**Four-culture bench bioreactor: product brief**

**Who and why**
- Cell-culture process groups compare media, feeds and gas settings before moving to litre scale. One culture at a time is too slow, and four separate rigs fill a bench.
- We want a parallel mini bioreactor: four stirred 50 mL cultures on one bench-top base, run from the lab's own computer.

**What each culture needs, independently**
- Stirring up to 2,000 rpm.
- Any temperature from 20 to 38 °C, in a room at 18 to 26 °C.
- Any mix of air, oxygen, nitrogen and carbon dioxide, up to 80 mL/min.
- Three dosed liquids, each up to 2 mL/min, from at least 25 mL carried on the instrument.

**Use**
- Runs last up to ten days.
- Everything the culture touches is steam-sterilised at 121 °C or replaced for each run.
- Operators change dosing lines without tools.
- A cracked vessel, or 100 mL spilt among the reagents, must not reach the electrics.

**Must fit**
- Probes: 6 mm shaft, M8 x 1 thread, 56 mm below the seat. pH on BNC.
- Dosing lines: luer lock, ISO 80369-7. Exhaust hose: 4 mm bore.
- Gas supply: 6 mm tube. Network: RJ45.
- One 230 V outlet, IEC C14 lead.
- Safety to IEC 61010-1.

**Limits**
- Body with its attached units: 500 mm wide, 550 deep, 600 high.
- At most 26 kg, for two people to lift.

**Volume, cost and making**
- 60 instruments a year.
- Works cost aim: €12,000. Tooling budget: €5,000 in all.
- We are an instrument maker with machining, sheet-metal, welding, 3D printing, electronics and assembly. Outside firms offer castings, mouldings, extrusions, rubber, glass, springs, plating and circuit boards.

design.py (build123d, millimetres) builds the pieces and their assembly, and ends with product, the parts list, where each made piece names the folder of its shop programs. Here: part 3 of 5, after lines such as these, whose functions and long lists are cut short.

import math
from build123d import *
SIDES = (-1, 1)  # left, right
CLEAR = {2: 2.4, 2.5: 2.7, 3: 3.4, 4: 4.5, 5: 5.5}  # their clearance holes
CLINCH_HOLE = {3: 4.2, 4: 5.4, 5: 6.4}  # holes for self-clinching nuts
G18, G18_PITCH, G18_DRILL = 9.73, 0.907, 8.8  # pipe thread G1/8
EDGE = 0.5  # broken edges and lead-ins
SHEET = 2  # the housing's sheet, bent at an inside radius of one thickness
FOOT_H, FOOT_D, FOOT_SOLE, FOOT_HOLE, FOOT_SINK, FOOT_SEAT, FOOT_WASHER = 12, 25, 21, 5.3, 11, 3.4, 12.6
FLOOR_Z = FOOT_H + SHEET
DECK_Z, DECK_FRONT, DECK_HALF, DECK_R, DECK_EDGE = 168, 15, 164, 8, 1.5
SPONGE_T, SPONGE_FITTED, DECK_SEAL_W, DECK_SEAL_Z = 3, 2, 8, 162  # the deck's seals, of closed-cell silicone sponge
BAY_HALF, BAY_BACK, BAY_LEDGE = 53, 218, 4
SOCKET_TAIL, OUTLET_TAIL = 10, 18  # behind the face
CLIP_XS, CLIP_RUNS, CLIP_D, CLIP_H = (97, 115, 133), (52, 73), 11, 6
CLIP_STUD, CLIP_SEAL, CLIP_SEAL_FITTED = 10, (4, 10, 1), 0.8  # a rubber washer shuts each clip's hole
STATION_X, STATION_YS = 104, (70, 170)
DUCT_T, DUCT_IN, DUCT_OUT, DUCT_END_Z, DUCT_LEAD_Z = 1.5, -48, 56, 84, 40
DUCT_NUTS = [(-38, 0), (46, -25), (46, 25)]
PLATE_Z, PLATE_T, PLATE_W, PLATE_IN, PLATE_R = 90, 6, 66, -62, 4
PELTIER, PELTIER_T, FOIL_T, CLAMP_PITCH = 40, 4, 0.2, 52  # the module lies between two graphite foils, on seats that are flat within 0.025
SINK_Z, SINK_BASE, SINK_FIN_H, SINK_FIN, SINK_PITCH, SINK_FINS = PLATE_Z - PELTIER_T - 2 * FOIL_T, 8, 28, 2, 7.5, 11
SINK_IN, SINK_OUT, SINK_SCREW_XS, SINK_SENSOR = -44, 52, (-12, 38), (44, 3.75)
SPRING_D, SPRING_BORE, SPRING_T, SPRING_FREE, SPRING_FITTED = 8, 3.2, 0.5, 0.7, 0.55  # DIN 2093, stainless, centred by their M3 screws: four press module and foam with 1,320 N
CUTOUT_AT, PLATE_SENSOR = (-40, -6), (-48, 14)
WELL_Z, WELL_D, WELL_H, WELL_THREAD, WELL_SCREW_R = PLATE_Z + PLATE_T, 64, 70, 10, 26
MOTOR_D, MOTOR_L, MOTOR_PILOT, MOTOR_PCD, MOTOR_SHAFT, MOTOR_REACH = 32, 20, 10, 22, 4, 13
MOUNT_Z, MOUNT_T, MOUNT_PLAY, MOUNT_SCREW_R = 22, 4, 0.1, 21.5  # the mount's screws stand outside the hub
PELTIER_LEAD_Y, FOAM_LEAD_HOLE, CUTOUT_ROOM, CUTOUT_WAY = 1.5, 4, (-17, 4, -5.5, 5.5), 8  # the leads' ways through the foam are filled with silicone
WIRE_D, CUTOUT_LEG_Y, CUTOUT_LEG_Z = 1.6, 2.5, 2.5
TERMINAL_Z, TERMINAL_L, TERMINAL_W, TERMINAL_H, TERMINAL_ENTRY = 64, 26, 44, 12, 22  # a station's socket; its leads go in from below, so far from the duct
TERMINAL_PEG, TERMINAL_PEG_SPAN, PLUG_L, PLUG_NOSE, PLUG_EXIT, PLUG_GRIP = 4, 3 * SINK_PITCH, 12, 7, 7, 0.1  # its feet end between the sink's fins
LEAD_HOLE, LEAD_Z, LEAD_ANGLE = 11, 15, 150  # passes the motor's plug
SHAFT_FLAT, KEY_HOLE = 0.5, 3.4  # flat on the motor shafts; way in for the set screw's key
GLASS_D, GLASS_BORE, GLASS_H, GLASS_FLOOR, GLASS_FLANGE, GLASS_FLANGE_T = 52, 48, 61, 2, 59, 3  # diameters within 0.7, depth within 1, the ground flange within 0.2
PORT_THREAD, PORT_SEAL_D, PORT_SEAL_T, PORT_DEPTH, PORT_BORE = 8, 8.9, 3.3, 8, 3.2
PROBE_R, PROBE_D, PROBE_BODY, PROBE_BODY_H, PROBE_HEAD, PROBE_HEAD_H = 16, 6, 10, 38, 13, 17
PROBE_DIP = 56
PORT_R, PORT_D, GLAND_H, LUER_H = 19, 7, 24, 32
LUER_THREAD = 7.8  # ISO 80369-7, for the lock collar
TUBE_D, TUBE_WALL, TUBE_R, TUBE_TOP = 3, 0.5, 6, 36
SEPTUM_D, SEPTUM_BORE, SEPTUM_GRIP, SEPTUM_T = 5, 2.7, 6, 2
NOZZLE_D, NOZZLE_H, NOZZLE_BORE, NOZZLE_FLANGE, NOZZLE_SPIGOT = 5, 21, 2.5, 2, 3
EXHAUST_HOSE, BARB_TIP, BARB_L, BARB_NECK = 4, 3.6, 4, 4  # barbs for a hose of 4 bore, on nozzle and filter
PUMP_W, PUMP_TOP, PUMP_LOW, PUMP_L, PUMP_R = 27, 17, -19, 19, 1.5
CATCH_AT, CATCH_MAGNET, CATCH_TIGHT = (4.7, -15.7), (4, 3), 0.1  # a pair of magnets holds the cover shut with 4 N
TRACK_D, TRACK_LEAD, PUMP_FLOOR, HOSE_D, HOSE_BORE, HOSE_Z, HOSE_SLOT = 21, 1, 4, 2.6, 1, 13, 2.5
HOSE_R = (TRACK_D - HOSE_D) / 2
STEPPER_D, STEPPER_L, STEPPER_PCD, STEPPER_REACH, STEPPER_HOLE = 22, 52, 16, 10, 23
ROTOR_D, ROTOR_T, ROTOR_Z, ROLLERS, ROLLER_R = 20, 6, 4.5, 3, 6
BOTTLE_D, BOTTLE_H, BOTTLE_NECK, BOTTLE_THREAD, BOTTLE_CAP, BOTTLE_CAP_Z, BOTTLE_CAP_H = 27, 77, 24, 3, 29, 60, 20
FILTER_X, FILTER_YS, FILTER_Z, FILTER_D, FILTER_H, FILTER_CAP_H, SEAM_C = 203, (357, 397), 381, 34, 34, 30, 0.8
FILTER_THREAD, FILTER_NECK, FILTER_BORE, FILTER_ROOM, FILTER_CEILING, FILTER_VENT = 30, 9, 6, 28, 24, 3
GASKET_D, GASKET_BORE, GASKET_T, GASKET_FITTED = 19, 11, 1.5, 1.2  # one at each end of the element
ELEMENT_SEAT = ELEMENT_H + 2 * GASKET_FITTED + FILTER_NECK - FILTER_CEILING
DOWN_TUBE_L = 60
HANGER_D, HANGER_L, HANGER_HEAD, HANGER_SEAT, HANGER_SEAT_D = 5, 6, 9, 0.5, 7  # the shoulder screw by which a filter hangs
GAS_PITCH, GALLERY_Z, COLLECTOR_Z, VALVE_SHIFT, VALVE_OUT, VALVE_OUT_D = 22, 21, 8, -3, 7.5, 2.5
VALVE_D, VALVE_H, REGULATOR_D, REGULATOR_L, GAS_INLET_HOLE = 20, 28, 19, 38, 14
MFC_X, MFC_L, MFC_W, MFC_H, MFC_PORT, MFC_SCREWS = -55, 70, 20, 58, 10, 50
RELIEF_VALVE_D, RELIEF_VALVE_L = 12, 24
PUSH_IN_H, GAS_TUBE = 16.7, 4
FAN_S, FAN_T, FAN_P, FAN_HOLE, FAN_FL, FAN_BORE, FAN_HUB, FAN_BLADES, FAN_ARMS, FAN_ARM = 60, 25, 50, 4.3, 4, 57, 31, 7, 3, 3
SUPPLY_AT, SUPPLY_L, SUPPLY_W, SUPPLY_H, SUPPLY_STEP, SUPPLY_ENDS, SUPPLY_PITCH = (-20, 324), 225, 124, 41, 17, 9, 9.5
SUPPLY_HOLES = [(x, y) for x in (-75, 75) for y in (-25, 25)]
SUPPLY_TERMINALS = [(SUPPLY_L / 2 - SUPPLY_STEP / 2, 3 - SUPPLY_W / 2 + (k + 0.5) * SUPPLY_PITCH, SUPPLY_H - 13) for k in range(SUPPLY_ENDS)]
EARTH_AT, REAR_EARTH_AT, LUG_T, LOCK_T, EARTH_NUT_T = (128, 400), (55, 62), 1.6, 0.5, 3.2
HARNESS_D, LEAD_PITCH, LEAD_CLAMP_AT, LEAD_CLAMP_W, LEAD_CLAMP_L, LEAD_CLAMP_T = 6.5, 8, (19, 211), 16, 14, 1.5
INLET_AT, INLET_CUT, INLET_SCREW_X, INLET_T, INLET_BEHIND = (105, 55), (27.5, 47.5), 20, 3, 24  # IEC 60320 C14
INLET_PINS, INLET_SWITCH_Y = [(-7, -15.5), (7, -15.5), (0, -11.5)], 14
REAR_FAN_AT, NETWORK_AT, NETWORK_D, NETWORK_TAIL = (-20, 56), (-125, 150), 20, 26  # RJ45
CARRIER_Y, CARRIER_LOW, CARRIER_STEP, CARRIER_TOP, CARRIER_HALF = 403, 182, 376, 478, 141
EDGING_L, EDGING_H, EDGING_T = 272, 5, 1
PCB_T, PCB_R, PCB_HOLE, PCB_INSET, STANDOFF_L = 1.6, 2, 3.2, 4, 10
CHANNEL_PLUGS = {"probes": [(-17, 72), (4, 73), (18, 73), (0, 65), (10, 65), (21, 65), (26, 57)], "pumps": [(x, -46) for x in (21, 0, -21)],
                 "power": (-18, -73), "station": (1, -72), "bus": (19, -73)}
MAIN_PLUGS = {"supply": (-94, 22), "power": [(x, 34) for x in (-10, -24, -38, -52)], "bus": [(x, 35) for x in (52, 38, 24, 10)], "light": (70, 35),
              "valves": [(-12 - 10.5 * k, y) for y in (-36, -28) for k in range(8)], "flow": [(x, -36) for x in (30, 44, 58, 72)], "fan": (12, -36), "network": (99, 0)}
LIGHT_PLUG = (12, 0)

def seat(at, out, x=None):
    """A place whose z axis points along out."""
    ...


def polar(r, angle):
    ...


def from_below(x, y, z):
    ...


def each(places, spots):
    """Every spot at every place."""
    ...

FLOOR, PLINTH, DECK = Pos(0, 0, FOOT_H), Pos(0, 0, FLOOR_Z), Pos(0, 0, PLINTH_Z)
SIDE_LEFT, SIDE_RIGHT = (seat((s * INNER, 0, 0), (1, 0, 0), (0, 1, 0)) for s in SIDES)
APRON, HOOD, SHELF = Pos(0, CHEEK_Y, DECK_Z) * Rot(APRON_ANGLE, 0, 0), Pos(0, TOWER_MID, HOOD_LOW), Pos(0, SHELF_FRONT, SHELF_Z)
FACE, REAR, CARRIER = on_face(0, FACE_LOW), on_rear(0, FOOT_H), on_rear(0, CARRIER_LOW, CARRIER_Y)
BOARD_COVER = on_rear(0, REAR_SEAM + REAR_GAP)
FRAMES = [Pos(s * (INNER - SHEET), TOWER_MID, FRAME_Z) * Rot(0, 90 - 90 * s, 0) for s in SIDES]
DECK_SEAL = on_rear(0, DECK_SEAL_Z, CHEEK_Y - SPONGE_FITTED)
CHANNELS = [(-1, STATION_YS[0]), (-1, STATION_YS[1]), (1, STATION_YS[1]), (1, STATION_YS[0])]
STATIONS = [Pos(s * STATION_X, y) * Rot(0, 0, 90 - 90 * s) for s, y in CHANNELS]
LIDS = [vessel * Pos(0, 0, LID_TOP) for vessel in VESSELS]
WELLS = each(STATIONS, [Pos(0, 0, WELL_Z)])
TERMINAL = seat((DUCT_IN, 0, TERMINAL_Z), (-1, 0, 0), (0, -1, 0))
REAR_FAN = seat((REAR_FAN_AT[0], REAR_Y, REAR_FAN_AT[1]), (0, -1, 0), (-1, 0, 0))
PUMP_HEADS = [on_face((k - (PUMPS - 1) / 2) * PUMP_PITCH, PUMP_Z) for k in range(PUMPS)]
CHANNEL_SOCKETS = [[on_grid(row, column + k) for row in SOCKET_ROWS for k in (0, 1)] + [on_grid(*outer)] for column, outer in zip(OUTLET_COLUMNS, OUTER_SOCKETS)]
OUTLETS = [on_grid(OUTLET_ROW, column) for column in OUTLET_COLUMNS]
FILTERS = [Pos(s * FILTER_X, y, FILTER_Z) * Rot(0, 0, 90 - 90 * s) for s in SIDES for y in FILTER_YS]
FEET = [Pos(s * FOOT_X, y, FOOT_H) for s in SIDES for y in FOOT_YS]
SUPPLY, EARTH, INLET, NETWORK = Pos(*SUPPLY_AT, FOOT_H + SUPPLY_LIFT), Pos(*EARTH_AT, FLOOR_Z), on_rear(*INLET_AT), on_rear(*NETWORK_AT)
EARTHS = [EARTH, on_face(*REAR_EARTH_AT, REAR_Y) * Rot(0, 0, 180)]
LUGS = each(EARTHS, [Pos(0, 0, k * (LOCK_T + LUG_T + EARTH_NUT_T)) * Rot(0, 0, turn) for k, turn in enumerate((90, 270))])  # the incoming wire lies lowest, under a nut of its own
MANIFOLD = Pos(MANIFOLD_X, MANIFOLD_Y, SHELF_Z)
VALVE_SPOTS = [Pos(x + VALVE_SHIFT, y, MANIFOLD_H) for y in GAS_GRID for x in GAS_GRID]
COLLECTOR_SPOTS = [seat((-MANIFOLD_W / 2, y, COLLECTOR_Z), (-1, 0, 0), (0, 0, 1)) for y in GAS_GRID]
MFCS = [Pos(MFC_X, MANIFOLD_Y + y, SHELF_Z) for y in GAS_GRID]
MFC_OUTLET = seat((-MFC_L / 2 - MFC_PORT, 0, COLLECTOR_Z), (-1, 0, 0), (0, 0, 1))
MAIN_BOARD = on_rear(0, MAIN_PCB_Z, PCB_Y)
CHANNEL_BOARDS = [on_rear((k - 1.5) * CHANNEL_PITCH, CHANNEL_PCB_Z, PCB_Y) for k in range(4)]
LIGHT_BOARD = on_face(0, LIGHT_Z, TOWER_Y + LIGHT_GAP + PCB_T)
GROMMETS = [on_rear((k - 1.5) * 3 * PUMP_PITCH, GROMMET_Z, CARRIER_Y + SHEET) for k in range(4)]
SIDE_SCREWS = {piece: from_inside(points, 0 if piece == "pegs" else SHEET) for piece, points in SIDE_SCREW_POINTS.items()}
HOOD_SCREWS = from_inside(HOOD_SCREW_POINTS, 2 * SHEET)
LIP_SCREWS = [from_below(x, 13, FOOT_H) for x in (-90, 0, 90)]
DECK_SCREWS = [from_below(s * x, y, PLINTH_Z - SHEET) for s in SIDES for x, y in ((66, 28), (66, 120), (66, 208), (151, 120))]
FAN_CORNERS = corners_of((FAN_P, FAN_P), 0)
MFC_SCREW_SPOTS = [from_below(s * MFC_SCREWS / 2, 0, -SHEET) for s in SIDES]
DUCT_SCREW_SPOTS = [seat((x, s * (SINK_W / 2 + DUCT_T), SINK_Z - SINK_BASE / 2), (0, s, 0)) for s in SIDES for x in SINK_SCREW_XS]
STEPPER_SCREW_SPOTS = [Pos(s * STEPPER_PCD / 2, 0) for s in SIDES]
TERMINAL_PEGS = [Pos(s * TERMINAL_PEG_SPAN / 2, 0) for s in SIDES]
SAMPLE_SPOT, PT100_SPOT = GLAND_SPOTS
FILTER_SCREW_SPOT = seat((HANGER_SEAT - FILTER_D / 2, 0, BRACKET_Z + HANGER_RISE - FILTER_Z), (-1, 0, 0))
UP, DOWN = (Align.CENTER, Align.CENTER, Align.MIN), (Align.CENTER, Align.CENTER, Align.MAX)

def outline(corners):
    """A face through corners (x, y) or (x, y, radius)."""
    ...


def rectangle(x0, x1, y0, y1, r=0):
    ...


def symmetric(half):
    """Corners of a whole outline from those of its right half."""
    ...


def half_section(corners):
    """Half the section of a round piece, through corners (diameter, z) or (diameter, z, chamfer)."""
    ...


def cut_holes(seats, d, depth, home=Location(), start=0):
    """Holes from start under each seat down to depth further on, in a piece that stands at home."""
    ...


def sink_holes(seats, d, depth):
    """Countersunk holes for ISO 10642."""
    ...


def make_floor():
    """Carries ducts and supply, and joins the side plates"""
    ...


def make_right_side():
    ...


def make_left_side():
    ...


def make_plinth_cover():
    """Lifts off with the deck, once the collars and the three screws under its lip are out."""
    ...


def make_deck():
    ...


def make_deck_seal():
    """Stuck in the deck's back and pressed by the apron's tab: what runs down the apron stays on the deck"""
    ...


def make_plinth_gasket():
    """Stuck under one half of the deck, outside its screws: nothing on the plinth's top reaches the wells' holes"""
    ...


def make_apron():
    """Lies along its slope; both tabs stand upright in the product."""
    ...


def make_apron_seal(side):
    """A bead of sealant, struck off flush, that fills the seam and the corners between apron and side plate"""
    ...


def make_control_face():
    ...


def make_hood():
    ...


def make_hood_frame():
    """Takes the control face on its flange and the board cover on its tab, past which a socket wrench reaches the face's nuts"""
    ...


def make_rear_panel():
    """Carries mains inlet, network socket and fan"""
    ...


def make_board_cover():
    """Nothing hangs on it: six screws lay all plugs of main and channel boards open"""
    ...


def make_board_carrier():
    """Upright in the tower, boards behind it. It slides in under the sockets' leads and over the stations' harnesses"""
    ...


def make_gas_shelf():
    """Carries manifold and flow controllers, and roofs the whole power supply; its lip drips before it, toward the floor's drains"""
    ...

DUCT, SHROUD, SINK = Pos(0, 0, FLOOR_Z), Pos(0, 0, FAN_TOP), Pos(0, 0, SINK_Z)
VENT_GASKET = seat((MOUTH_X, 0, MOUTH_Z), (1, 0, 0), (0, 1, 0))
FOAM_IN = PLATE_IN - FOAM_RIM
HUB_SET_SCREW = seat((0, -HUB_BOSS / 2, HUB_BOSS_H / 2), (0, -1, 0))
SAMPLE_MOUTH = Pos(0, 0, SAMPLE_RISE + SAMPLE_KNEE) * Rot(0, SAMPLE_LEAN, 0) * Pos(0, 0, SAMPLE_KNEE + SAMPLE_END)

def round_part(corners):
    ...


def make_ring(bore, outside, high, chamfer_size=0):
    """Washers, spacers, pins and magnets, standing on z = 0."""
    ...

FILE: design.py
def make_screw(d, length, head, key, key_depth):
    """head: its corners from the shank outward and up; key: the hexagon socket across flats."""
    top = head[-1][1]
    with BuildPart() as screw:
        revolve(half_section([(0, -length), (d, -length, 0.12 * d), *head, (0, top)]), Axis.Z)
        with BuildSketch(Plane.XY.offset(top)):
            RegularPolygon(key / 2, 6, major_radius=False)
        extrude(amount=-key_depth, mode=Mode.SUBTRACT)
    return screw.part


def make_cap_screw(d, length):
    head, key = {2.5: (4.5, 2), 3: (5.5, 2.5), 4: (7, 3)}[d]
    return make_screw(d, length, [(d, 0), (head, 0), (head, d, 0.1 * d)], key, 0.55 * d)


def make_button_screw(d, length):
    head, key = {2.5: (4.7, 1.5), 3: (5.7, 2), 4: (7.6, 2.5), 5: (9.5, 3)}[d]
    return make_screw(d, length, [(d, 0), (head, 0), (head, 0.08 * d), (0.9 * head, 0.22 * d), (0.72 * head, 0.42 * d), (0.5 * head, 0.55 * d)], key, 0.33 * d)


def make_countersunk_screw(d, length):
    return make_screw(d, length, [(d, -0.62 * d), (2.24 * d, 0)], {2: 1.3, 3: 2}[d], 0.44 * d)


def make_set_screw(d, length):
    return make_screw(d, length, [(d, 0)], d / 2, 0.78 * d)


def make_flange_screw(d, length):
    """The teeth under its flange lock it and bite through paint."""
    flange = 2.35 * d
    return make_screw(d, length, [(d, 0), (flange, 0), (flange, 0.2 * d), (1.75 * d, 0.2 * d), (1.4 * d, 0.42 * d), (0.95 * d, 0.55 * d)], 2.5, 0.33 * d)


def make_shoulder_screw():
    """ISO 7379 style, M4 x 8; its shoulder stands on z = 0."""
    return make_screw(4, 8, [(4, -2), (3, -2), (3, 0), (HANGER_D, 0), (HANGER_D, HANGER_L), (HANGER_HEAD, HANGER_L), (HANGER_HEAD, HANGER_L + 4, 0.4)], 2.5, 2)


def make_nut(d, flats, high):
    with BuildPart() as nut:
        with BuildSketch():
            RegularPolygon(flats / 2, 6, major_radius=False)
            Circle(d / 2, mode=Mode.SUBTRACT)
        extrude(amount=high)
    return nut.part


def make_lock_nut():
    with BuildPart() as nut:
        add(make_nut(4, 7, 3.2))
        revolve(half_section([(4, 3.2), (6.6, 3.2), (6.6, 5, EDGE), (4, 5)]), Axis.Z)
    return nut.part


def make_clinch_nut(d):
    body, high = {3: (6.3, 1.5), 4: (7.9, 2), 5: (8.7, 2)}[d]
    return round_part([(d, -0.9), (CLINCH_HOLE[d], -0.9), (CLINCH_HOLE[d], 0), (body, 0), (body, high), (d, high)])


def make_stud(d, length):
    return round_part([(0, 0), (d, 0), (d, length, 0.12 * d), (0, length)])


def make_insert():
    return round_part([(4, -8), (5, -8), (5, 0), (4, 0)])


def make_o_ring(bore, cord):
    with BuildPart() as ring:
        Torus((bore + cord) / 2, cord / 2)
    return ring.part


def make_retaining_ring(groove, outside, thick):
    with BuildPart() as ring:
        with BuildSketch():
            Circle(outside / 2)
            Circle(groove / 2, mode=Mode.SUBTRACT)
            with Locations((outside / 2, 0)):
                Rectangle(outside, 0.85 * groove, mode=Mode.SUBTRACT)
        extrude(amount=thick)
    return ring.part


def make_disc_spring():
    """Unloaded: the screw's head presses it down to its fitted height."""
    return round_part([(SPRING_BORE, SPRING_FREE - SPRING_T), (SPRING_D, 0), (SPRING_D, SPRING_T), (SPRING_BORE, SPRING_FREE)])


def make_lead_clamp():
    """Its arm presses two harnesses on its base."""
    half, t, under = LEAD_CLAMP_W / 2, LEAD_CLAMP_T, LEAD_CLAMP_T + HARNESS_D
    with BuildPart() as clamp:
        with BuildSketch(Plane.XZ):
            Polygon((-half - t, 0), (half + t, 0), (half + t, under + t), (-half - t, under + t), (-half - t, t + EDGE), (-half, t + EDGE), (-half, under), (half, under), (half, t), (-half - t, t), align=None)
        extrude(amount=LEAD_CLAMP_L / 2, both=True)
    return clamp.part


def make_grommet(hole, bore, flange, lip, t):
    return round_part([(bore, -t - lip, 0.4), (flange, -t - lip, 0.8), (flange, -t), (hole, -t), (hole, 0), (flange, 0), (flange, lip, 0.8), (bore, lip, 0.4)])


def make_edging():
    with BuildPart() as edging:
        with Locations((0, 0, EDGING_T)):
            Box(EDGING_L, SHEET + 2 * EDGING_T, EDGING_H, align=DOWN)
        fillet(edging.edges().filter_by(Axis.X).group_by(Axis.Z)[-1], EDGING_T)
        Box(EDGING_L, SHEET, EDGING_H, align=DOWN, mode=Mode.SUBTRACT)
    return edging.part


def make_septum():
    """Unstretched; the tube's mouth lies at z = 0."""
    return round_part([(SEPTUM_BORE, -SEPTUM_GRIP), (SEPTUM_D, -SEPTUM_GRIP), (SEPTUM_D, SEPTUM_T, EDGE), (0, SEPTUM_T), (0, 0), (SEPTUM_BORE, 0)])


def make_foot():
    with BuildPart() as foot:
        with Locations((0, 0, -FOOT_H / 2)):
            Cone(FOOT_SOLE / 2, FOOT_D / 2, FOOT_H)
        fillet(foot.edges().group_by(Axis.Z)[0], 0.08 * FOOT_H + 0.3)
        with Locations((0, 0, -FOOT_H / 2)):
            Cylinder(FOOT_HOLE / 2, FOOT_H, mode=Mode.SUBTRACT)
        with Locations((0, 0, -(FOOT_H + FOOT_SEAT) / 2)):
            Cylinder(FOOT_SINK / 2, FOOT_H - FOOT_SEAT, mode=Mode.SUBTRACT)
        with Locations((0, 0, 0.5 - FOOT_SEAT)):
            Cylinder(FOOT_WASHER / 2, 1, mode=Mode.SUBTRACT)  # the washer, moulded in
    return foot.part


def make_foot_washer():
    with BuildPart() as washer:
        with Locations((0, 0, 0.5 - FOOT_SEAT)):
            Cylinder(FOOT_WASHER / 2, 1)
            Cylinder(FOOT_HOLE / 2, 1, mode=Mode.SUBTRACT)
    return washer.part


def make_earth_lug():
    with BuildPart() as lug:
        with BuildSketch():
            Circle(4)
            with Locations((4.5, 0)):
                Rectangle(9, 4)
            Circle(4.3 / 2, mode=Mode.SUBTRACT)
        extrude(amount=LUG_T)
        with BuildSketch(Plane.YZ.offset(7)):
            with Locations((0, 2.1)):
                Circle(2.1)
        extrude(amount=7)
    return lug.part


# Bought units

def make_fan_frame():
    with BuildPart() as frame:
        with BuildSketch(Plane.XY, Plane.XY.offset(FAN_T - FAN_FL)):
            RectangleRounded(FAN_S, FAN_S, 4.2)
        extrude(amount=FAN_FL)
        with Locations(*FAN_CORNERS):  # ribs that bear the screws' force
            Cylinder(4, FAN_T, align=UP)
            Cylinder(FAN_HOLE / 2, FAN_T, align=UP, mode=Mode.SUBTRACT)
        Cylinder(FAN_S / 2 - 0.2, FAN_T, align=UP)
        Cylinder(FAN_BORE / 2, FAN_T, align=UP, mode=Mode.SUBTRACT)
        with BuildSketch():  # the motor's base on its struts
            Circle(FAN_HUB / 2)
            with PolarLocations((FAN_HUB + FAN_BORE) / 4, FAN_ARMS, -90):
                Rectangle((FAN_BORE - FAN_HUB) / 2 + 1.5, 3.8)
        extrude(amount=FAN_ARM)
    return frame.part


def make_fan_rotor():
    low, high, tip = FAN_ARM + 0.4, FAN_T - 0.5, FAN_BORE / 2 - 0.8
    with BuildPart() as rotor:
        with Locations((0, 0, low)):
            Cylinder(FAN_HUB / 2, high - low, align=UP)
        with Locations(*[Rot(0, 0, 360 * k / FAN_BLADES) * Pos((FAN_HUB / 2 + tip) / 2 - 1, 0, (low + high) / 2) * Rot(50, 0, 0) for k in range(FAN_BLADES)]):
            Box(tip - FAN_HUB / 2 + 4, 22, 1)
        Cylinder(tip, FAN_T, align=UP, mode=Mode.INTERSECT)
    return rotor.part

def make_power_supply():
    row = SUPPLY_TERMINALS[SUPPLY_ENDS // 2]
    with BuildPart() as supply:
        with Locations((-SUPPLY_STEP / 2, 0)):
            Box(SUPPLY_L - SUPPLY_STEP, SUPPLY_W, SUPPLY_H, align=UP)
        Box(SUPPLY_L, SUPPLY_W, 1.5, align=UP)
        with Locations((row[0] - 1, row[1])):
            Box(SUPPLY_STEP - 2, SUPPLY_ENDS * SUPPLY_PITCH + 1.5, row[2], align=UP)
        with Locations(*[(row[0] - 1, row[1] + (k - SUPPLY_ENDS / 2) * SUPPLY_PITCH) for k in range(SUPPLY_ENDS + 1)]):
            Box(SUPPLY_STEP - 2, 1.5, SUPPLY_H - 5, align=UP)
        with Locations(*SUPPLY_TERMINALS):
            Cylinder(3.3, 2.5, align=UP)
        with BuildSketch(Plane.XY.offset(SUPPLY_H)):  # vents, and the guard of its own fan
            with Locations((26.5, 0)):
                with GridLocations(8, 0, 15, 1):
                    Rectangle(4, 100)
            with Locations((-74.5, 0)):
                for r in (30, 23, 16):
                    Circle(r)
                    Circle(r - 4, mode=Mode.SUBTRACT)
        extrude(amount=-1, mode=Mode.SUBTRACT)
        cut_holes([from_below(x, y, 0) for x, y in SUPPLY_HOLES], 4, 5)
    return supply.part


def make_mains_inlet():
    with BuildPart() as inlet:
        with BuildSketch():
            RectangleRounded(31, 51.5, 2)
            SlotOverall(50, 10)
            with Locations(*[(s * INLET_SCREW_X, 0) for s in SIDES]):
                Circle(CLEAR[3] / 2, mode=Mode.SUBTRACT)
        extrude(amount=INLET_T)
        with BuildSketch():
            RectangleRounded(INLET_CUT[0] - 0.4, INLET_CUT[1] - 0.4, 2.3)
        extrude(amount=-INLET_BEHIND)
        with BuildSketch(Plane.XY.offset(INLET_T)):
            Polygon(*symmetric([(12.3, -21.8), (12.3, -10.2), (7.3, -5.2)]), align=None)
        extrude(amount=-16.5, mode=Mode.SUBTRACT)
        with Locations(*[(x, y, -14) for x, y in INLET_PINS]):
            Box(2, 4, 15.5, align=UP)
        with Locations(*[(x, y, -INLET_BEHIND) for x, y in INLET_PINS + [(x, INLET_SWITCH_Y + y) for x in (-4, 4) for y in (-3.5, 3.5)]]):
            Box(0.8, 4.8, 8, align=DOWN)
        with Locations((0, INLET_SWITCH_Y, INLET_T)):
            Box(19.2, 13, 9, align=DOWN, mode=Mode.SUBTRACT)
        with Locations((0, 0.3, INLET_T)):  # fuse drawer
            Box(23, 7, 0.6, align=UP)
        sink_holes([Pos(s * INLET_SCREW_X, 0, INLET_T) for s in SIDES], 3, INLET_T)
    return inlet.part


def make_mains_rocker():
    with BuildPart() as rocker:
        with BuildSketch(Plane.XZ):
            Polygon((-8.8, 3.2), (-8.2, -3), (8.2, -3), (8.8, 3.2), (0, 1.8), align=None)
        extrude(amount=6.3, both=True)
    return rocker.part


def make_network_socket():
    with BuildPart() as socket:
        revolve(half_section([(0, -NETWORK_TAIL), (NETWORK_D, -NETWORK_TAIL, 0.7), (NETWORK_D, 0), (25, 0), (25, 4, EDGE), (0, 4)]), Axis.Z)
        with Locations((0, 0, 4), (0, 0, 12 - NETWORK_TAIL)):  # an RJ45 jack at each end
            Box(11.9, 8.3, 12, align=DOWN, mode=Mode.SUBTRACT)
    return socket.part


def make_probe_socket(poles):
    with BuildPart() as socket:
        revolve(half_section([(0, -6.5), (12, -6.5), (12, -2), (15, -2), (15, 0), (12, 0), (12, 9.5, 0.4), (9.6, 9.5), (9.6, 1), (0, 1)]), Axis.Z)
        with Locations((0, 0, -SOCKET_TAIL)):
            with PolarLocations(2.7, poles, 90 + 180 / poles):
                Cylinder(0.5, 17.5, align=UP)
        with Locations((0, 4.8, 5)):  # slot for the plug's key
            Box(2.2, 1.2, 5, align=UP, mode=Mode.SUBTRACT)
    return socket.part


def make_ph_socket():
    """BNC, IEC 61169-8, in an insulating bush."""
    with BuildPart() as socket:
        revolve(half_section([(0, -SOCKET_TAIL), (4, -SOCKET_TAIL), (4, -6.5), (12, -6.5), (12, -2), (15, -2), (15, 0), (12, 0), (12, 5.5, 0.4), (9.6, 5.5), (9.6, 14, 0.3),
                              (8.3, 14), (8.3, 6), (4.7, 6), (4.7, 11), (1.3, 11), (1.3, 6), (0, 6)]), Axis.Z)
        with Locations(*[seat((s * 4.5, 0, 10), (s, 0, 0)) for s in SIDES]):  # bayonet studs
            Cylinder(1, 1, align=UP)
    return socket.part


def make_station_socket():
    """Snaps onto the duct with its closed back up; the station's leads hang in loops and rise into its spring clamps."""
    with BuildPart() as socket:
        Box(TERMINAL_W, TERMINAL_H, TERMINAL_L, align=UP)
        extrude(Pos(0, 0, TERMINAL_L) * plug_nose(), amount=-PLUG_NOSE, mode=Mode.SUBTRACT)
        with Locations(*TERMINAL_PEGS):
            add(round_part([(0, -DUCT_T - 3), (TERMINAL_PEG - 1.4, -DUCT_T - 3), (TERMINAL_PEG + 0.7, -DUCT_T - 0.1), (TERMINAL_PEG - 0.2, -DUCT_T - 0.1), (TERMINAL_PEG - 0.2, 0), (0, 0)]))
            Box(1.2, 2 * TERMINAL_PEG, DUCT_T + 3, align=DOWN, mode=Mode.SUBTRACT)
    return socket.part


def plug_nose(grip=0):
    """Two cut corners key it; grip: by how much it spreads the socket's contacts."""
    x, y = TERMINAL_W / 2 - 1, (TERMINAL_H + grip) / 2 - 2
    return outline(symmetric([(x, -y), (x, y - 2), (x - 2, y)]))


def make_station_plug():
    with BuildPart() as body:
        Box(TERMINAL_W, TERMINAL_H, PLUG_L, align=UP)
        extrude(plug_nose(PLUG_GRIP), amount=-PLUG_NOSE)
        chamfer(body.edges().group_by(Axis.Z)[0] + body.edges().group_by(Axis.Z)[-1], EDGE)
    return body.part


def make_gas_outlet():
    """A check valve inside it keeps the culture from rising through the sparger to the inlet filter."""
    return round_part([(GAS_TUBE, -OUTLET_TAIL), (10, -OUTLET_TAIL, EDGE), (10, -4), (15, -4), (15, 0), (12, 0), (12, 8, 0.4), (8, 8), (8, 10, 0.3), (GAS_TUBE, 10)])


def make_push_in_fitting(d, thread_length, flats):
    with BuildPart() as fitting:
        revolve(half_section([(2.5, -thread_length), (d, -thread_length, 0.4), (d, 0), (9.8, 0), (9.8, 14.5, 0.6), (5.9, 14.5), (5.9, 15.6), (8, 15.6), (8, PUSH_IN_H, 0.3),
                              (GAS_TUBE + 0.2, PUSH_IN_H), (GAS_TUBE + 0.2, 1.7), (2.5, 1.7)]), Axis.Z)
        with BuildSketch():
            RegularPolygon(flats / 2, 6, major_radius=False)
            Circle(4, mode=Mode.SUBTRACT)
        extrude(amount=4)
    return fitting.part


def make_filter_inlet():
    """A barb like the nozzle's, over a tube that reaches down into the trap."""
    bore, crest = TUBE_D - 2 * TUBE_WALL, PUSH_IN_H - BARB_L
    with BuildPart() as inlet:
        revolve(half_section([(bore, -DOWN_TUBE_L), (TUBE_D, -DOWN_TUBE_L), (TUBE_D, -5), (5, -5, 0.4), (5, 0), (9, 0), (9, crest - BARB_NECK, 1), (EXHAUST_HOSE, crest - BARB_NECK),
                              (EXHAUST_HOSE, crest), (NOZZLE_D, crest), (BARB_TIP, PUSH_IN_H), (bore, PUSH_IN_H)]), Axis.Z)
        add(make_nut(8, 10, 4))
    return inlet.part


def make_relief_valve():
    """Gas runs through it; over 0.2 bar it blows off at the side, so that the gas supply never opens the lid's valve."""
    top = RELIEF_VALVE_L
    with BuildPart() as valve:
        revolve(half_section([(2.5, -4), (5, -4, 0.4), (5, 0), (RELIEF_VALVE_D, 0, EDGE), (RELIEF_VALVE_D, top - 2, 1), (8, top - 2), (8, top, 0.3),
                              (GAS_TUBE + 0.2, top), (GAS_TUBE + 0.2, top - 13), (2.5, top - 13)]), Axis.Z)
        add(make_nut(8, RELIEF_VALVE_D + 1, 4))
        cut_holes([seat((RELIEF_VALVE_D / 2, 0, 8), (1, 0, 0))], 3, 2)
    return valve.part


def make_lid_valve():
    """Opens the headspace at 0.3 bar if the exhaust is blocked while the pumps dose: the glass's floor bears 5.2 MPa at most. It blows off through the socket that tightens it."""
    with BuildPart() as valve:
        revolve(half_section([(2.5, -6), (5, -6, 0.4), (5, 0), (PORT_D, 0), (PORT_D, GLAND_H, EDGE), (0, GLAND_H), (0, 4), (2.5, 4)]), Axis.Z)
        with BuildSketch(Plane.XY.offset(GLAND_H)):
            RegularPolygon(3 / 2, 6, major_radius=False)
        extrude(amount=-3, mode=Mode.SUBTRACT)
    return valve.part


def make_gas_valve():
    """Gas enters by its stud and leaves by the ring groove in its base."""
    return round_part([(2, -4), (5, -4, 0.4), (5, 0), (12, 0), (12, 1), (18, 1), (18, 0), (VALVE_D, 0), (VALVE_D, VALVE_H, 1.5), (0, VALVE_H), (0, 3), (2, 3)])


def make_gas_regulator():
    nose = REGULATOR_L + 12
    return round_part([(3, -6), (G18, -6, EDGE), (G18, 0), (REGULATOR_D, 0, EDGE), (REGULATOR_D, REGULATOR_L, 1), (12, REGULATOR_L), (12, nose, EDGE), (6.1, nose), (6.1, nose - 16), (3, nose - 16)])


def make_flow_controller():
    with BuildPart() as unit:
        Box(MFC_L, MFC_W, MFC_H, align=UP)
        with BuildSketch(Plane.YZ):
            with Locations((0, COLLECTOR_Z)):
                Circle(5)
        extrude(amount=MFC_L / 2 + MFC_PORT, both=True)
        cut_holes([seat((MFC_L / 2 + MFC_PORT, 0, COLLECTOR_Z), (1, 0, 0))], GAS_TUBE + 0.2, MFC_L + 2 * MFC_PORT)
        cut_holes([MFC_OUTLET], 5, 6)
        cut_holes(MFC_SCREW_SPOTS, 3, 5, start=SHEET)
    return unit.part


def make_motor_case(d, length, screws, thread):
    with BuildPart() as case:
        revolve(half_section([(0, -length), (d, -length, 1), (d, 0, 0.3), (MOTOR_PILOT - 0.05, 0), (MOTOR_PILOT - 0.05, 1.5, 0.3), (MOTOR_SHAFT + 0.1, 1.5), (MOTOR_SHAFT + 0.1, -12), (0, -12)]), Axis.Z)
        cut_holes(screws, thread, 5)
    return case.part


def make_pump_motor():
    """Its lead plugs into its end, in front of the face, before the pump is pushed home."""
    with BuildPart() as motor:
        add(make_motor_case(STEPPER_D, STEPPER_L, STEPPER_SCREW_SPOTS, 2))
        with Locations((0, 0, -STEPPER_L)):
            Box(10, 4.5, 1.5, align=UP, mode=Mode.SUBTRACT)
    return motor.part


def make_motor_shaft(reach):
    with BuildPart() as shaft:
        revolve(half_section([(0, -11.9), (MOTOR_SHAFT - 0.02, -11.9), (MOTOR_SHAFT - 0.02, reach, 0.3), (0, reach)]), Axis.Z)
        with Locations((0, SHAFT_FLAT - MOTOR_SHAFT, reach)):
            Box(MOTOR_SHAFT, MOTOR_SHAFT, reach - 4, align=DOWN, mode=Mode.SUBTRACT)
    return shaft.part


def make_peltier_module():
    with BuildPart() as module:
        Box(PELTIER, PELTIER, PELTIER_T, align=UP)
    return module.part


def make_thermal_foil():
    with BuildPart() as foil:
        Box(PELTIER, PELTIER, FOIL_T, align=UP)
    return foil.part


def make_thermal_cutout():
    """TO-220, its hole at the origin and its legs toward -x."""
    with BuildPart() as cutout:
        with BuildSketch():
            add(rectangle(-16, 3, -5, 5))
            Circle(3.6 / 2, mode=Mode.SUBTRACT)
        extrude(amount=1.3)
        with Locations((-10, 0)):
            Box(12, 10, 4.5, align=UP)
        with Locations(*[(-19, s * CUTOUT_LEG_Y, CUTOUT_LEG_Z) for s in SIDES]):
            Box(8, 1, 0.6)
    return cutout.part


def make_thermistor():
    with BuildPart() as sensor:
        with BuildSketch():
            RegularPolygon(3, 6, major_radius=False)
        extrude(amount=4)
        Cylinder(3 / 2, 5, align=DOWN)
    return sensor.part


def make_glass():
    with BuildPart() as glass:
        with BuildSketch(Plane.XZ):
            add(outline([(0, -GLASS_H), (GLASS_D / 2, -GLASS_H, 3), (GLASS_D / 2, -GLASS_FLANGE_T), (GLASS_FLANGE / 2, -GLASS_FLANGE_T), (GLASS_FLANGE / 2, 0, 1),
                         (GLASS_BORE / 2, 0, 0.8), (GLASS_BORE / 2, GLASS_FLOOR - GLASS_H, 2), (0, GLASS_FLOOR - GLASS_H)]))
        revolve(axis=Axis.Z)
    return glass.part


def make_probe_body():
    return round_part([(0, -PROBE_DIP), (PROBE_D, -PROBE_DIP, 1.5), (PROBE_D, -8), (PORT_THREAD, -8, EDGE), (PORT_THREAD, 0), (PROBE_BODY, 0), (PROBE_BODY, PROBE_BODY_H), (0, PROBE_BODY_H)])


def make_probe_head():
    top = PROBE_BODY_H + PROBE_HEAD_H
    return round_part([(0, PROBE_BODY_H), (PROBE_HEAD, PROBE_BODY_H, EDGE), (PROBE_HEAD, top, 1), (8, top), (8, top - 6), (0, top - 6)])


def make_tube_gland():
    return round_part([(TUBE_D, -6), (5, -6, 0.4), (5, 0), (PORT_D, 0), (PORT_D, 8, EDGE), (5.5, 8), (5.5, 13), (PORT_D, 13, EDGE), (PORT_D, GLAND_H, 1), (TUBE_D, GLAND_H)])


def make_luer_port():
    """Female luer, ISO 80369-7, over a needle that ends in the headspace."""
    return round_part([(1, -22), (1.6, -22), (1.6, -6), (5, -6, 0.4), (5, 0), (PORT_D, 0), (PORT_D, 18, 0.8), (5.5, 18), (5.5, LUER_H - 2), (LUER_THREAD, LUER_H - 2), (LUER_THREAD, LUER_H),
                       (4.3, LUER_H), (3.8, LUER_H - 8), (1, LUER_H - 8)])


def make_temperature_probe():
    return round_part([(0, -PROBE_DIP), (TUBE_D, -PROBE_DIP, EDGE), (TUBE_D, GLAND_H), (6, GLAND_H), (6, TUBE_TOP, EDGE), (0, TUBE_TOP)])


def make_pump_hose():
    """One length from bottle to luer, with no joint at the pump, and a stop on each leg under the body.
    Drawn without its two tails, and round where a roller pinches it flat"""
    end = PUMP_LOW - 6
    with BuildPart() as hose:
        with BuildLine() as path:
            Line((HOSE_R, end), (HOSE_R, 0))
            CenterArc((0, 0), HOSE_R, 0, 180)
            Line((-HOSE_R, 0), (-HOSE_R, end))
        with BuildSketch(Plane.XZ.offset(-end)):
            with Locations((HOSE_R, 0)):
                Circle(HOSE_D / 2)
                Circle(HOSE_BORE / 2, mode=Mode.SUBTRACT)
        sweep(path=path.wire())
        with BuildSketch(Plane.XZ.offset(-PUMP_LOW)):
            with Locations(*[(s * HOSE_R, 0) for s in SIDES]):
                Circle(2.4)
                Circle(HOSE_BORE / 2 + 0.2, mode=Mode.SUBTRACT)
        extrude(amount=2.5)
    return hose.part


def make_line_clip():
    """A dosing line snaps into its slot; its stud draws the closed head onto a rubber washer."""
    with BuildPart() as clip:
        revolve(half_section([(0, -CLIP_STUD), (4, -CLIP_STUD, EDGE), (4, 0), (CLIP_D, 0), (CLIP_D, CLIP_H, 1.5), (0, CLIP_H)]), Axis.Z)
        with Locations((0, 0, CLIP_H)):
            Box(HOSE_D - 0.3, CLIP_D, 3, align=DOWN, mode=Mode.SUBTRACT)
    return clip.part


def make_bottle():
    with BuildPart() as bottle:
        with BuildSketch(Plane.XZ):
            add(outline([(0, 0), (BOTTLE_D / 2, 0, 2.5), (BOTTLE_D / 2, BOTTLE_CAP_Z - 1), (BOTTLE_NECK / 2, BOTTLE_CAP_Z + 1), (BOTTLE_NECK / 2, BOTTLE_H), (BOTTLE_NECK / 2 - 2, BOTTLE_H),
                         (BOTTLE_NECK / 2 - 2, BOTTLE_CAP_Z), (BOTTLE_D / 2 - 1.2, BOTTLE_CAP_Z - 3), (BOTTLE_D / 2 - 1.2, 1.5), (0, 1.5)]))
        revolve(axis=Axis.Z)
    return bottle.part


def make_bottle_cap():
    """One port draws through a dip tube, the other vents; their barbs take the pump's hose."""
    low, top = BOTTLE_CAP_Z + 1, BOTTLE_CAP_Z + BOTTLE_CAP_H
    with BuildPart() as cap:
        revolve(half_section([(BOTTLE_NECK, low), (BOTTLE_CAP, low), (BOTTLE_CAP, top, 1), (0, top), (0, BOTTLE_H), (BOTTLE_NECK, BOTTLE_H)]), Axis.Z)
        ports = [Pos(s * 6, 0, top) for s in SIDES]
        with Locations(*ports):
            Cylinder(3.5, 4, align=UP)
            Cone(2.2, 1.5, 8, align=UP)
            with Locations((0, 0, 8)):
                Cone(0.8 * HOSE_BORE, 0.55 * HOSE_BORE, 4, align=UP)
        with Locations(ports[0]):
            Cylinder(1.5, top - 4, align=DOWN)
        cut_holes(ports, 0.7 * HOSE_BORE, top + 12, start=-12)
    return cap.part


# Cables and gas tubes

def spot(place, x=0, y=0, z=0):
    return tuple((place * Pos(x, y, z)).position)


def cable(d, finish, corners):
    """Straight runs between the corners, joined by bends of five diameters' radius, or as wide as the runs allow."""
    points = [Vector(c) for c in corners]
    runs = [b - a for a, b in zip(points, points[1:])]
    through = [(points[0], runs[0])]
    for k, (come, go) in enumerate(zip(runs, runs[1:])):
        room = min(come.length * (0.9 if k == 0 else 0.48), go.length * (0.9 if k == len(runs) - 2 else 0.48))
        back = min(5 * d * math.tan(math.radians(come.get_angle(go) / 2)), room)
        through += [(points[k + 1] - come.normalized() * back, come), (points[k + 1] + go.normalized() * back, go)]
    through.append((points[-1], runs[-1]))
    return {"d": d, "finish": finish, "through": [["frame", [round(v, 2) for v in p], [round(v, 3) for v in way.normalized()]] for p, way in through]}


LOOP_Y, RISER_Y, CLIMB_Y = 448, 386, 250  # behind the boards; before the carrier; before the gas shelf
HARNESS_Y, HARNESS_Z = 460, 166  # behind the other leads; between gas mixer and carrier


def plug(board, at):
    """The last two corners of a cable that is plugged onto a board from behind."""
    x, y, z = spot(board, *at, PCB_T)
    return [(x, LOOP_Y, z), (x, y, z)]


def station_cables(n):
    """A station is wired to its socket on the bench; one harness, laid before the carrier goes in, joins it to its board."""
    station, (side, y) = STATIONS[n], CHANNELS[n]
    plate_top, legs, hot = PLATE_Z + PLATE_T, CUTOUT_AT[0] - 23, (SINK_Z + PLATE_Z) / 2
    entry, leg_ys, leg_z = DUCT_IN - TERMINAL_ENTRY, [CUTOUT_AT[1] + s * CUTOUT_LEG_Y for s in SIDES], plate_top + CUTOUT_LEG_Z
    clear, under = FOAM_IN - 7, TERMINAL_Z - TERMINAL_H / 2
    leads = [  # diameter, colour, lane beside the socket, depth of the loop under it, pole, corners: stirrer, cut-out, Peltier module, both thermistors
        (2.5, "black plastic", 28, 14, 10, [(*polar(r, LEAD_ANGLE), WELL_Z + LEAD_Z) for r in (MOTOR_D / 2, 56)]),
        (WIRE_D, "red plastic", -28, 14, -10, [(legs, leg_ys[0], leg_z), (clear, leg_ys[0], leg_z)]),
        (WIRE_D, "black plastic", -25, 8, -14, [(-PELTIER / 2, -PELTIER_LEAD_Y, hot), (clear, -PELTIER_LEAD_Y, hot)]),
        (WIRE_D, "white plastic", 25, 8, 14, [(*PLATE_SENSOR, plate_top + 4), (*PLATE_SENSOR, plate_top + 16), (clear, PLATE_SENSOR[1], plate_top + 16)]),
        (WIRE_D, "white plastic", 42, 19, 5, [(*SINK_SENSOR, SINK_Z + 4), (*SINK_SENSOR, SINK_Z + 17), (SINK_SENSOR[0], 42, SINK_Z + 17)])]
    link = [(-PELTIER / 2, PELTIER_LEAD_Y, hot), (clear, PELTIER_LEAD_Y, hot), (clear, leg_ys[1], leg_z), (legs, leg_ys[1], leg_z)]
    fan = [(-FAN_S / 2, 0, DUCT_LEAD_Z), (entry, 0, DUCT_LEAD_Z), (entry, 0, under)]
    out = [cable(WIRE_D, "red plastic", [spot(station, *c) for c in link]), cable(2.5, "black plastic", [spot(station, *c) for c in fan])]
    for d, finish, beside, loop, pole, corners in leads:
        drop = [(clear, beside, corners[-1][2]), (entry, beside, under - loop), (entry, pole, under - loop), (entry, pole, under)]
        out.append(cable(d, finish, [spot(station, *c) for c in corners + drop]))
    lane, low = side * (LEAD_CLAMP_AT[0] + LEAD_PITCH * (STATION_YS.index(y) - 0.5)), FLOOR_Z + LEAD_CLAMP_T + HARNESS_D / 2
    start, end = spot(station * TERMINAL, 0, -TERMINAL_H / 2, TERMINAL_L + PLUG_EXIT), spot(CHANNEL_BOARDS[n], *CHANNEL_PLUGS["station"], PCB_T)
    run = [start, (lane, y, low), (lane, CLIMB_Y, low), (lane, CLIMB_Y, HARNESS_Z), (lane, HARNESS_Y, HARNESS_Z), (end[0], HARNESS_Y, end[2]), end]
    return out + [cable(HARNESS_D, "grey plastic", run)]


def channel_cables(n):
    board, out = CHANNEL_BOARDS[n], []
    for k, (head, at) in enumerate(zip(PUMP_HEADS[3 * n:], CHANNEL_PLUGS["pumps"])):
        x, _, z = spot(GROMMETS[n], 5 - 5 * k)
        out.append(cable(2.5, "black plastic", [spot(head, 0, 0, 1.5 - STEPPER_L), spot(head, 0, 0, -STEPPER_L - 11), (x, RISER_Y + 9, z), (x, LOOP_Y, z), *plug(board, at)]))
    for socket, at in zip(CHANNEL_SOCKETS[n], CHANNEL_PLUGS["probes"]):  # the pH lead is a low-noise coaxial one
        over = [(spot(board, *at)[0], y, CARRIER_TOP + EDGING_T + 1.5) for y in (RISER_Y, LOOP_Y)]
        out.append(cable(2.5, "grey plastic", [spot(socket, 0, 0, -SOCKET_TAIL), spot(socket, 0, 0, -SOCKET_TAIL - 24), *over, *plug(board, at)]))
    for name, d, finish in (("power", 4, "red plastic"), ("bus", 3, "grey plastic")):
        out.append(cable(d, finish, plug(MAIN_BOARD, MAIN_PLUGS[name][n])[::-1] + plug(board, CHANNEL_PLUGS[name])))
    return out


def gas_cables(n):
    mfc, end, lane = MFCS[n], MFC_L / 2 + MFC_PORT, -139 - 6 * n
    start, outlet, top = spot(mfc * MFC_OUTLET, 0, 0, RELIEF_VALVE_L), spot(OUTLETS[n], 0, 0, -OUTLET_TAIL), spot(mfc, 8 * n - 12, 0, MFC_H)
    out = [cable(GAS_TUBE, "blue plastic", [spot(MANIFOLD * COLLECTOR_SPOTS[n], 0, 0, PUSH_IN_H), spot(mfc, end, 0, COLLECTOR_Z)]),
           cable(GAS_TUBE, "blue plastic", [start, (lane, *start[1:]), (lane, 305, start[2]), (lane, 305, 185), (outlet[0], 375, 232), (outlet[0], 375, outlet[2]), outlet])]
    leads = [(top, 2.5, MAIN_PLUGS["flow"][3 - n])]
    leads += [(spot(MANIFOLD * VALVE_SPOTS[4 * n + k], 2 * n - 3, 0, VALVE_H), 2.5, MAIN_PLUGS["valves"][4 * n + k]) for k in range(4)]
    for (x, y, z), d, at in leads:
        out.append(cable(d, "black plastic", [(x, y, z), (x, y, CARRIER_LOW - 10), (x, LOOP_Y, CARRIER_LOW - 10), *plug(MAIN_BOARD, at)]))
    return out


def supply_cables():
    def terminal(k, lane):
        x, y, z = spot(SUPPLY, *SUPPLY_TERMINALS[k])
        return [(x + 3, y, z + 2.5), (lane, y, z + 2.5)]

    def tab(x, y, reach):
        return [spot(INLET, x, y, -INLET_BEHIND - 8), spot(INLET, x, y, -INLET_BEHIND - 8 - reach)]

    out = []
    for s, pin, k, lane, finish in ((-1, INLET_PINS[0], 8, 112, "brown plastic"), (1, INLET_PINS[1], 7, 118, "blue plastic")):
        out.append(cable(2.4, finish, tab(*pin, 14) + tab(4 * s, INLET_SWITCH_Y - 3.5, 14)[::-1]))
        leave = tab(4 * s, INLET_SWITCH_Y + 3.5, 30)
        bight = [(lane, 390, 88), (lane, 305, 88), (lane, 305, 68), (lane, 385, 68), (lane, 385, terminal(k, lane)[1][2])]  # lets the rear panel be drawn back
        out.append(cable(2.4, finish, leave + bight + terminal(k, lane)[::-1]))
    earth_in, earth_on, rear_in, rear_on = ([spot(lug, reach, 0, 2.1) for reach in (14, 26)] for lug in LUGS)
    out.append(cable(2.4, "green plastic", tab(*INLET_PINS[2], 12) + [(REAR_EARTH_AT[0], 429, rear_in[1][2])] + rear_in[::-1]))
    out.append(cable(2.4, "green plastic", rear_on + [(REAR_EARTH_AT[0], 438, rear_on[1][2]), (150, 438, rear_on[1][2]), (150, 315, rear_on[1][2]), (150, 315, 28), (150, 436, 28),
                                                          (EARTH_AT[0], 436, earth_in[1][2])] + earth_in[:1]))
    out.append(cable(2.4, "green plastic", earth_on + [(EARTH_AT[0], terminal(6, 0)[0][1] + 18, terminal(6, 0)[0][2])] + terminal(6, EARTH_AT[0])[::-1]))
    for k, lane, dy, finish in ((0, 130, 3.6, "red plastic"), (3, 138, -3.6, "black plastic")):
        start, high = terminal(k, lane), CARRIER_LOW - 14
        out.append(cable(3.6, finish, start + [(lane, CLIMB_Y, 75), (lane, CLIMB_Y, high), (lane, LOOP_Y, high), *plug(MAIN_BOARD, (MAIN_PLUGS["supply"][0], MAIN_PLUGS["supply"][1] + dy))]))
    x, y, z = spot(REAR_FAN, 0, -FAN_S / 2, 1.5)
    out.append(cable(2.5, "black plastic", [(x, y, z), (x, y, 150), (x, LOOP_Y, 175), *plug(MAIN_BOARD, MAIN_PLUGS["fan"])]))
    x, y, z = spot(MAIN_BOARD, *MAIN_PLUGS["network"], PCB_T)
    out.append(cable(4, "grey plastic", [spot(NETWORK, 0, 0, 8 - NETWORK_TAIL), spot(NETWORK, 0, 0, -NETWORK_TAIL - 15), (-145, y + 14, NETWORK_AT[1] + 35), (-145, y + 7, z), (x - 8, y + 7, z)]))
    start, low = spot(LIGHT_BOARD, *LIGHT_PLUG), CARRIER_LOW - 10
    end = plug(MAIN_BOARD, MAIN_PLUGS["light"])
    out.append(cable(3, "grey plastic", [start, (start[0], RISER_Y + 6, start[2]), (0, RISER_Y + 6, 400), (0, RISER_Y + 6, low), (0, LOOP_Y + 8, low), (end[0][0], LOOP_Y + 8, end[0][2]), end[1]]))
    return out


# Shorthand for the product's lists

def of(name, k=0, count=1):
    """The count copies of a piece that belong to the k-th unit."""
    return [f"{name}-{k * count + j + 1}" for j in range(count)]


def put(copies, way, travel):
    return {"put": copies, "from": [round(v, 4) for v in (way.z_axis.direction if isinstance(way, Location) else way)], "travel": travel}


def fit(name, seats, travel, k=0):
    """Steps that bring each copy in along its seat's axis; those that come the same way share a step."""
    steps = {}
    for copy, place in zip(of(name, k, len(seats)), seats):
        step = put([], place, travel)
        steps.setdefault(tuple(v + 0 for v in step["from"]), step)["put"].append(copy)
    return list(steps.values())


def group(name, steps, way, travel):
    return [{"group": name, "steps": steps}, put(["@" + name], way, travel)]


def thread(male, d, pitch, z0, z1, at=Location()):
    return {"male": male, "d": d, "pitch": pitch, "from": spot(at, 0, 0, z0), "to": spot(at, 0, 0, z1)}


def made(folder, material, finish, **more):
    return {"folder": folder, "material": material, "finish": finish, **more}


def bought(name, material, finish, grams, *threads, **more):
    return {"bought": name, "material": material, "finish": finish, "grams": grams, **({"threads": list(threads)} if threads else {}), **more}


def joined(name, count, hosts, how):
    """Joins that share count copies of a piece evenly among the hosts."""
    return [[copy, hosts[k * len(hosts) // count], how] for k, copy in enumerate(of(name, 0, count))]


ABOVE, BELOW, FRONT, BEHIND = (0, 0, 1), (0, 0, -1), (0, -1, 0), (0, 1, 0)
FLIP = Rot(180, 0, 0)


def earth_steps(n):
    return [put(of(name, 2 * n + tier), EARTHS[n], 15) for tier in range(2) for name in ("Earth lug", "Earth lock washer", "Earth nut")]


def station_steps(n):
    station = STATIONS[n]
    hub = [put(of("Magnet hub", n), ABOVE, 20), put(of("Drive magnet", n, 2), ABOVE, 10)]
    drive = [put(of("Motor mount", n), ABOVE, 20), put(of("Stirrer motor", n) + of("Stirrer motor shaft", n), BELOW, 20), put(of("Stirrer motor screw", n, 3), ABOVE, 20),
             *group(f"hub {n + 1}", hub, ABOVE, 20), put(of("Hub set screw", n), station * HUB_SET_SCREW, 30)]
    floor = [put(of("Floor ring", n), ABOVE, 20), put(of("Well floor", n), ABOVE, 10), put(of("Floor O-ring", n), BELOW, 10)]
    well = [put(of("Well", n), ABOVE, 20), put(of("Cold plate", n), BELOW, 20), put(of("Well screw", n, 4), BELOW, 15), put(of("Rim insulation", n), BELOW, 10),
            put(of("Thermal cut-out", n), ABOVE, 10), put(of("Cut-out screw", n), ABOVE, 10), put(of("Well thermistor", n), ABOVE, 10)]
    lower, upper = of("Thermal foil", n, 2)
    stack = [put(of("Heat sink", n), ABOVE, 20), put(of("Module insulation", n), ABOVE, 10), put([lower], ABOVE, 10), put(of("Peltier module", n) + of("Sink thermistor", n), ABOVE, 10),
             put([upper], ABOVE, 10), *group(f"well {n + 1}", well, ABOVE, 20), put(of("Clamp spring", n, 4), ABOVE, 10), put(of("Clamp screw", n, 4), ABOVE, 20),
             *[put(of(name, n), ABOVE, 75) for name in ("Plate insulation", "Top insulation", "Well insulation")], {"put": of("Module seal", n) + of("Cut-out seal", n), "in_place": "poured"},
             *group(f"drive {n + 1}", drive, ABOVE, 75), put(of("Mount screw", n, 3), ABOVE, 60), *group(f"floor {n + 1}", floor, ABOVE, 45)]
    shroud = [put(of("Air shroud", n), ABOVE, 20), put(of("Vent gasket", n), station * VENT_GASKET, 10)]
    whole = [put(of("Duct", n), ABOVE, 20), put(of("Duct nut", n, len(DUCT_NUTS)), ABOVE, 80), put(of("Well fan nut", n, 2), BELOW, 10),
             put(of("Well fan", n) + of("Well fan rotor", n), ABOVE, 80), *group(f"shroud {n + 1}", shroud, ABOVE, 50), put(of("Well fan screw", n, 2), ABOVE, 80),
             put(of("Duct grommet", n) + of("Station socket", n), station * TERMINAL, 10),
             *group(f"stack {n + 1}", stack, ABOVE, 50), *fit("Duct screw", each([station], DUCT_SCREW_SPOTS), 12, n)]
    inward = -CHANNELS[n][0]
    way = [(0, 0, 3), (12 * inward, 0, 0), (0, 0, 120)]  # it is pushed outward onto its gasket, and the fan's nuts drop into the floor's holes
    return [{"group": f"station {n + 1}", "steps": whole}, {"put": [f"@station {n + 1}"], "path": way}, put(of("Station screw", n, len(DUCT_NUTS)), BELOW, 12),
            {"put": of("Station plug", n), "path": [((PLUG_NOSE + 3) * inward, 0, 0), (0, 0, 120)]}]


def vessel_steps(n):
    impeller = [put(of("Impeller", n), ABOVE, 20), put(of("Impeller magnet", n, 2), BELOW, 10), put(of("Magnet lid", n), BELOW, 10), put(of("Impeller bush", n), BELOW, 25),
                put(of("Bush ring", n), STATIONS[n] * seat((0, 0, 0), (-1, 0, 0)), 15)]
    lifted = {"aside": {copy: (0, 0, 1.7) for step in impeller for copy in step["put"]}}  # slid up its journal, the impeller bares the ring's groove
    stack = [put(of("Exhaust stack", n), ABOVE, 20), put(of("Exhaust nozzle", n), ABOVE, 10), put(of("Stack O-ring", n), BELOW, 30)]
    lid = [put(of("Head plate", n), ABOVE, 20), put(of("Sparger", n), BELOW, 60), put(of("Lid O-ring", n), BELOW, 10), *group(f"exhaust {n + 1}", stack, ABOVE, 35),
           put(of("Tube gland", n, 2) + of("Luer port", n, 3), ABOVE, 30), put(of("Lid relief valve", n), ABOVE, 90), put(of("Impeller axle", n), BELOW, 15), *group(f"impeller {n + 1}", impeller, BELOW, 30),
           put(of("Thrust washer", n), BELOW, 10), {"put": of("Retaining ring", n), "path": [(-8, 0, 0), (0, 0, -10)], **lifted}, put(of("Temperature probe", n), ABOVE, 100)]
    vessel = [put(of("Glass", n), ABOVE, 20), put(of("Cushion ring", n), BELOW, 65), put(of("Skirt", n), BELOW, 70), *group(f"lid {n + 1}", lid, ABOVE, 70), put(of("Vessel cap", n), ABOVE, 110),
              put(of("Sample tube", n), ABOVE, 100), put(of("Sample septum", n), LIDS[n] * SAMPLE_SPOT * SAMPLE_MOUTH, 10),
              put(of("pH probe", n) + of("pH probe head", n), ABOVE, 70), put(of("Oxygen probe", n) + of("Oxygen probe head", n), ABOVE, 70)]
    return group(f"vessel {n + 1}", vessel, ABOVE, 60)


def pump_steps(n):
    rotor = [put(of("Pump rotor", n), FRONT, 10), put(of("Roller pin", n, ROLLERS), FRONT, 10), put(of("Pump roller", n, ROLLERS), FRONT, 15), put(of("Rotor disc", n), FRONT, 10)]
    pump = [put(of("Pump body", n), FRONT, 10), put(of("Catch magnet", n), FRONT, 10), put(of("Pump motor", n) + of("Pump motor shaft", n), BEHIND, 15), put(of("Pump motor screw", n, 2), FRONT, 25),
            *group(f"rotor {n + 1}", rotor, FRONT, 20), put(of("Rotor set screw", n), BELOW, 20)]
    cover = [put(of("Pump cover", n), FRONT, 10), put(of("Cover magnet", n), BEHIND, 10)]
    return [*group(f"pump {n + 1}", pump, FRONT, 55), put(of("Pump screw", n, 2), FRONT, 30), put(of("Pump hose", n), FRONT, 10),
            *group(f"cover {n + 1}", cover, FRONT, 15), put(of("Hinge pin", n), (1, 0, 0), 30)]

def filter_steps(n):
    lower, upper = of("Filter gasket", n, 2)
    unit = [put(of("Filter body", n), ABOVE, 10), put(of("Filter screw", n), FILTERS[n] * FILTER_SCREW_SPOT, 12), put([lower], ABOVE, 10), put(of("Filter element", n), ABOVE, 10),
            put([upper], ABOVE, 10), put(of("Filter cap", n), ABOVE, 30), put(of("Filter inlet", n), ABOVE, 65), put(of("Trap O-ring", n), BELOW, 10), put(of("Trap tube", n), BELOW, 15)]
    return group(f"filter {n + 1}", unit, ABOVE, 35)


if __name__ == "__main__":
    button_m3x6, button_m4x8, flange_screw, clinch_m4 = make_button_screw(3, 6), make_button_screw(4, 8), make_flange_screw(4, 8), make_clinch_nut(4)
    set_screw, nut_m3, nut_m4, panel_nut = make_set_screw(3, 6), make_nut(3, 5.5, 2.4), make_nut(4, 7, 3.2), make_nut(12, 14, 2)
    fan, fan_rotor, thermistor, probe, probe_head = make_fan_frame(), make_fan_rotor(), make_thermistor(), make_probe_body(), make_probe_head()

    def at(places, piece, *spots):
        return [place * piece for place in (each(places, spots) if spots else places)]

    motors, plates, sinks = each(WELLS, [Pos(0, 0, MOUNT_Z)]), each(STATIONS, [Pos(0, 0, PLATE_Z)]), each(STATIONS, [SINK])
    plate_tops, flat_out = each(plates, [Pos(0, 0, PLATE_T)]), MOTOR_SHAFT / 2 - SHAFT_FLAT + 6
    elements = each(FILTERS, [Pos(0, 0, FILTER_H + FILTER_NECK - ELEMENT_SEAT + GASKET_FITTED)])
    rocker_at = INLET * Pos(0, INLET_SWITCH_Y, INLET_T - 1)
    ph_sockets, oxygen_sockets, pt100_sockets, foam_sockets, *spare_sockets = zip(*CHANNEL_SOCKETS)
    catch_magnet, lock_nut, button_m4x35 = make_ring(0, *CATCH_MAGNET, 0.2), make_lock_nut(), make_button_screw(4, 35)
    mount_tops = each(motors, [Pos(0, 0, MOUNT_T)])

    assembly = Compound(children=[
        FLOOR * make_floor(),  # Floor-1
        SIDE_LEFT * make_left_side(),  # Left side-1
        SIDE_RIGHT * make_right_side(),  # Right side-1
        PLINTH * make_plinth_cover(),  # Plinth cover-1
        DECK * make_deck(),  # Deck-1
        DECK_SEAL * make_deck_seal(),  # Deck seal-1
        *at([DECK * Pos(x, 0, SPONGE_FITTED - SPONGE_T) for x in (-BAY_HALF - DECK_HALF, 0)], make_plinth_gasket()),  # Plinth gasket
        APRON * make_apron(),  # Apron-1
        APRON * make_apron_seal(-1),  # Left apron seal-1
        APRON * make_apron_seal(1),  # Right apron seal-1
        FACE * make_control_face(),  # Control face-1
        HOOD * make_hood(),  # Hood-1
        *at(FRAMES, make_hood_frame()),  # Hood frame
        REAR * make_rear_panel(),  # Rear panel-1
        BOARD_COVER * make_board_cover(),  # Board cover-1
        CARRIER * make_board_carrier(),  # Board carrier-1
        SHELF * make_gas_shelf(),  # Gas shelf-1
        *at(FEET, make_foot()),  # Foot
        *at(FEET, make_foot_washer()),  # Foot washer
        *at(FEET, make_button_screw(5, 8), from_below(0, 0, -FOOT_SEAT)),  # Foot screw
        *at(FEET, make_clinch_nut(5), Pos(0, 0, SHEET)),  # Foot nut
        *at(SIDE_SCREWS["floor"], flange_screw),  # Floor screw
        *at(SIDE_SCREWS["pegs"], make_cap_screw(4, 6)),  # Peg screw
        *at(SIDE_SCREWS["apron"], flange_screw),  # Apron screw
        *at(SIDE_SCREWS["shelf"], button_m4x8),  # Shelf screw
        *at(SIDE_SCREWS["carrier"], button_m4x8),  # Carrier screw
        *at(LIP_SCREWS, flange_screw),  # Lip screw
        *at(LIP_SCREWS, clinch_m4, Pos(0, 0, -2 * SHEET) * FLIP),  # Lip nut
        *at(DECK_SCREWS, flange_screw),  # Deck screw
        *at(DECK_SCREWS, make_insert(), Pos(0, 0, -SHEET)),  # Deck insert
        *at(HOOD_SCREWS, make_cap_screw(4, 20)),  # Hood screw
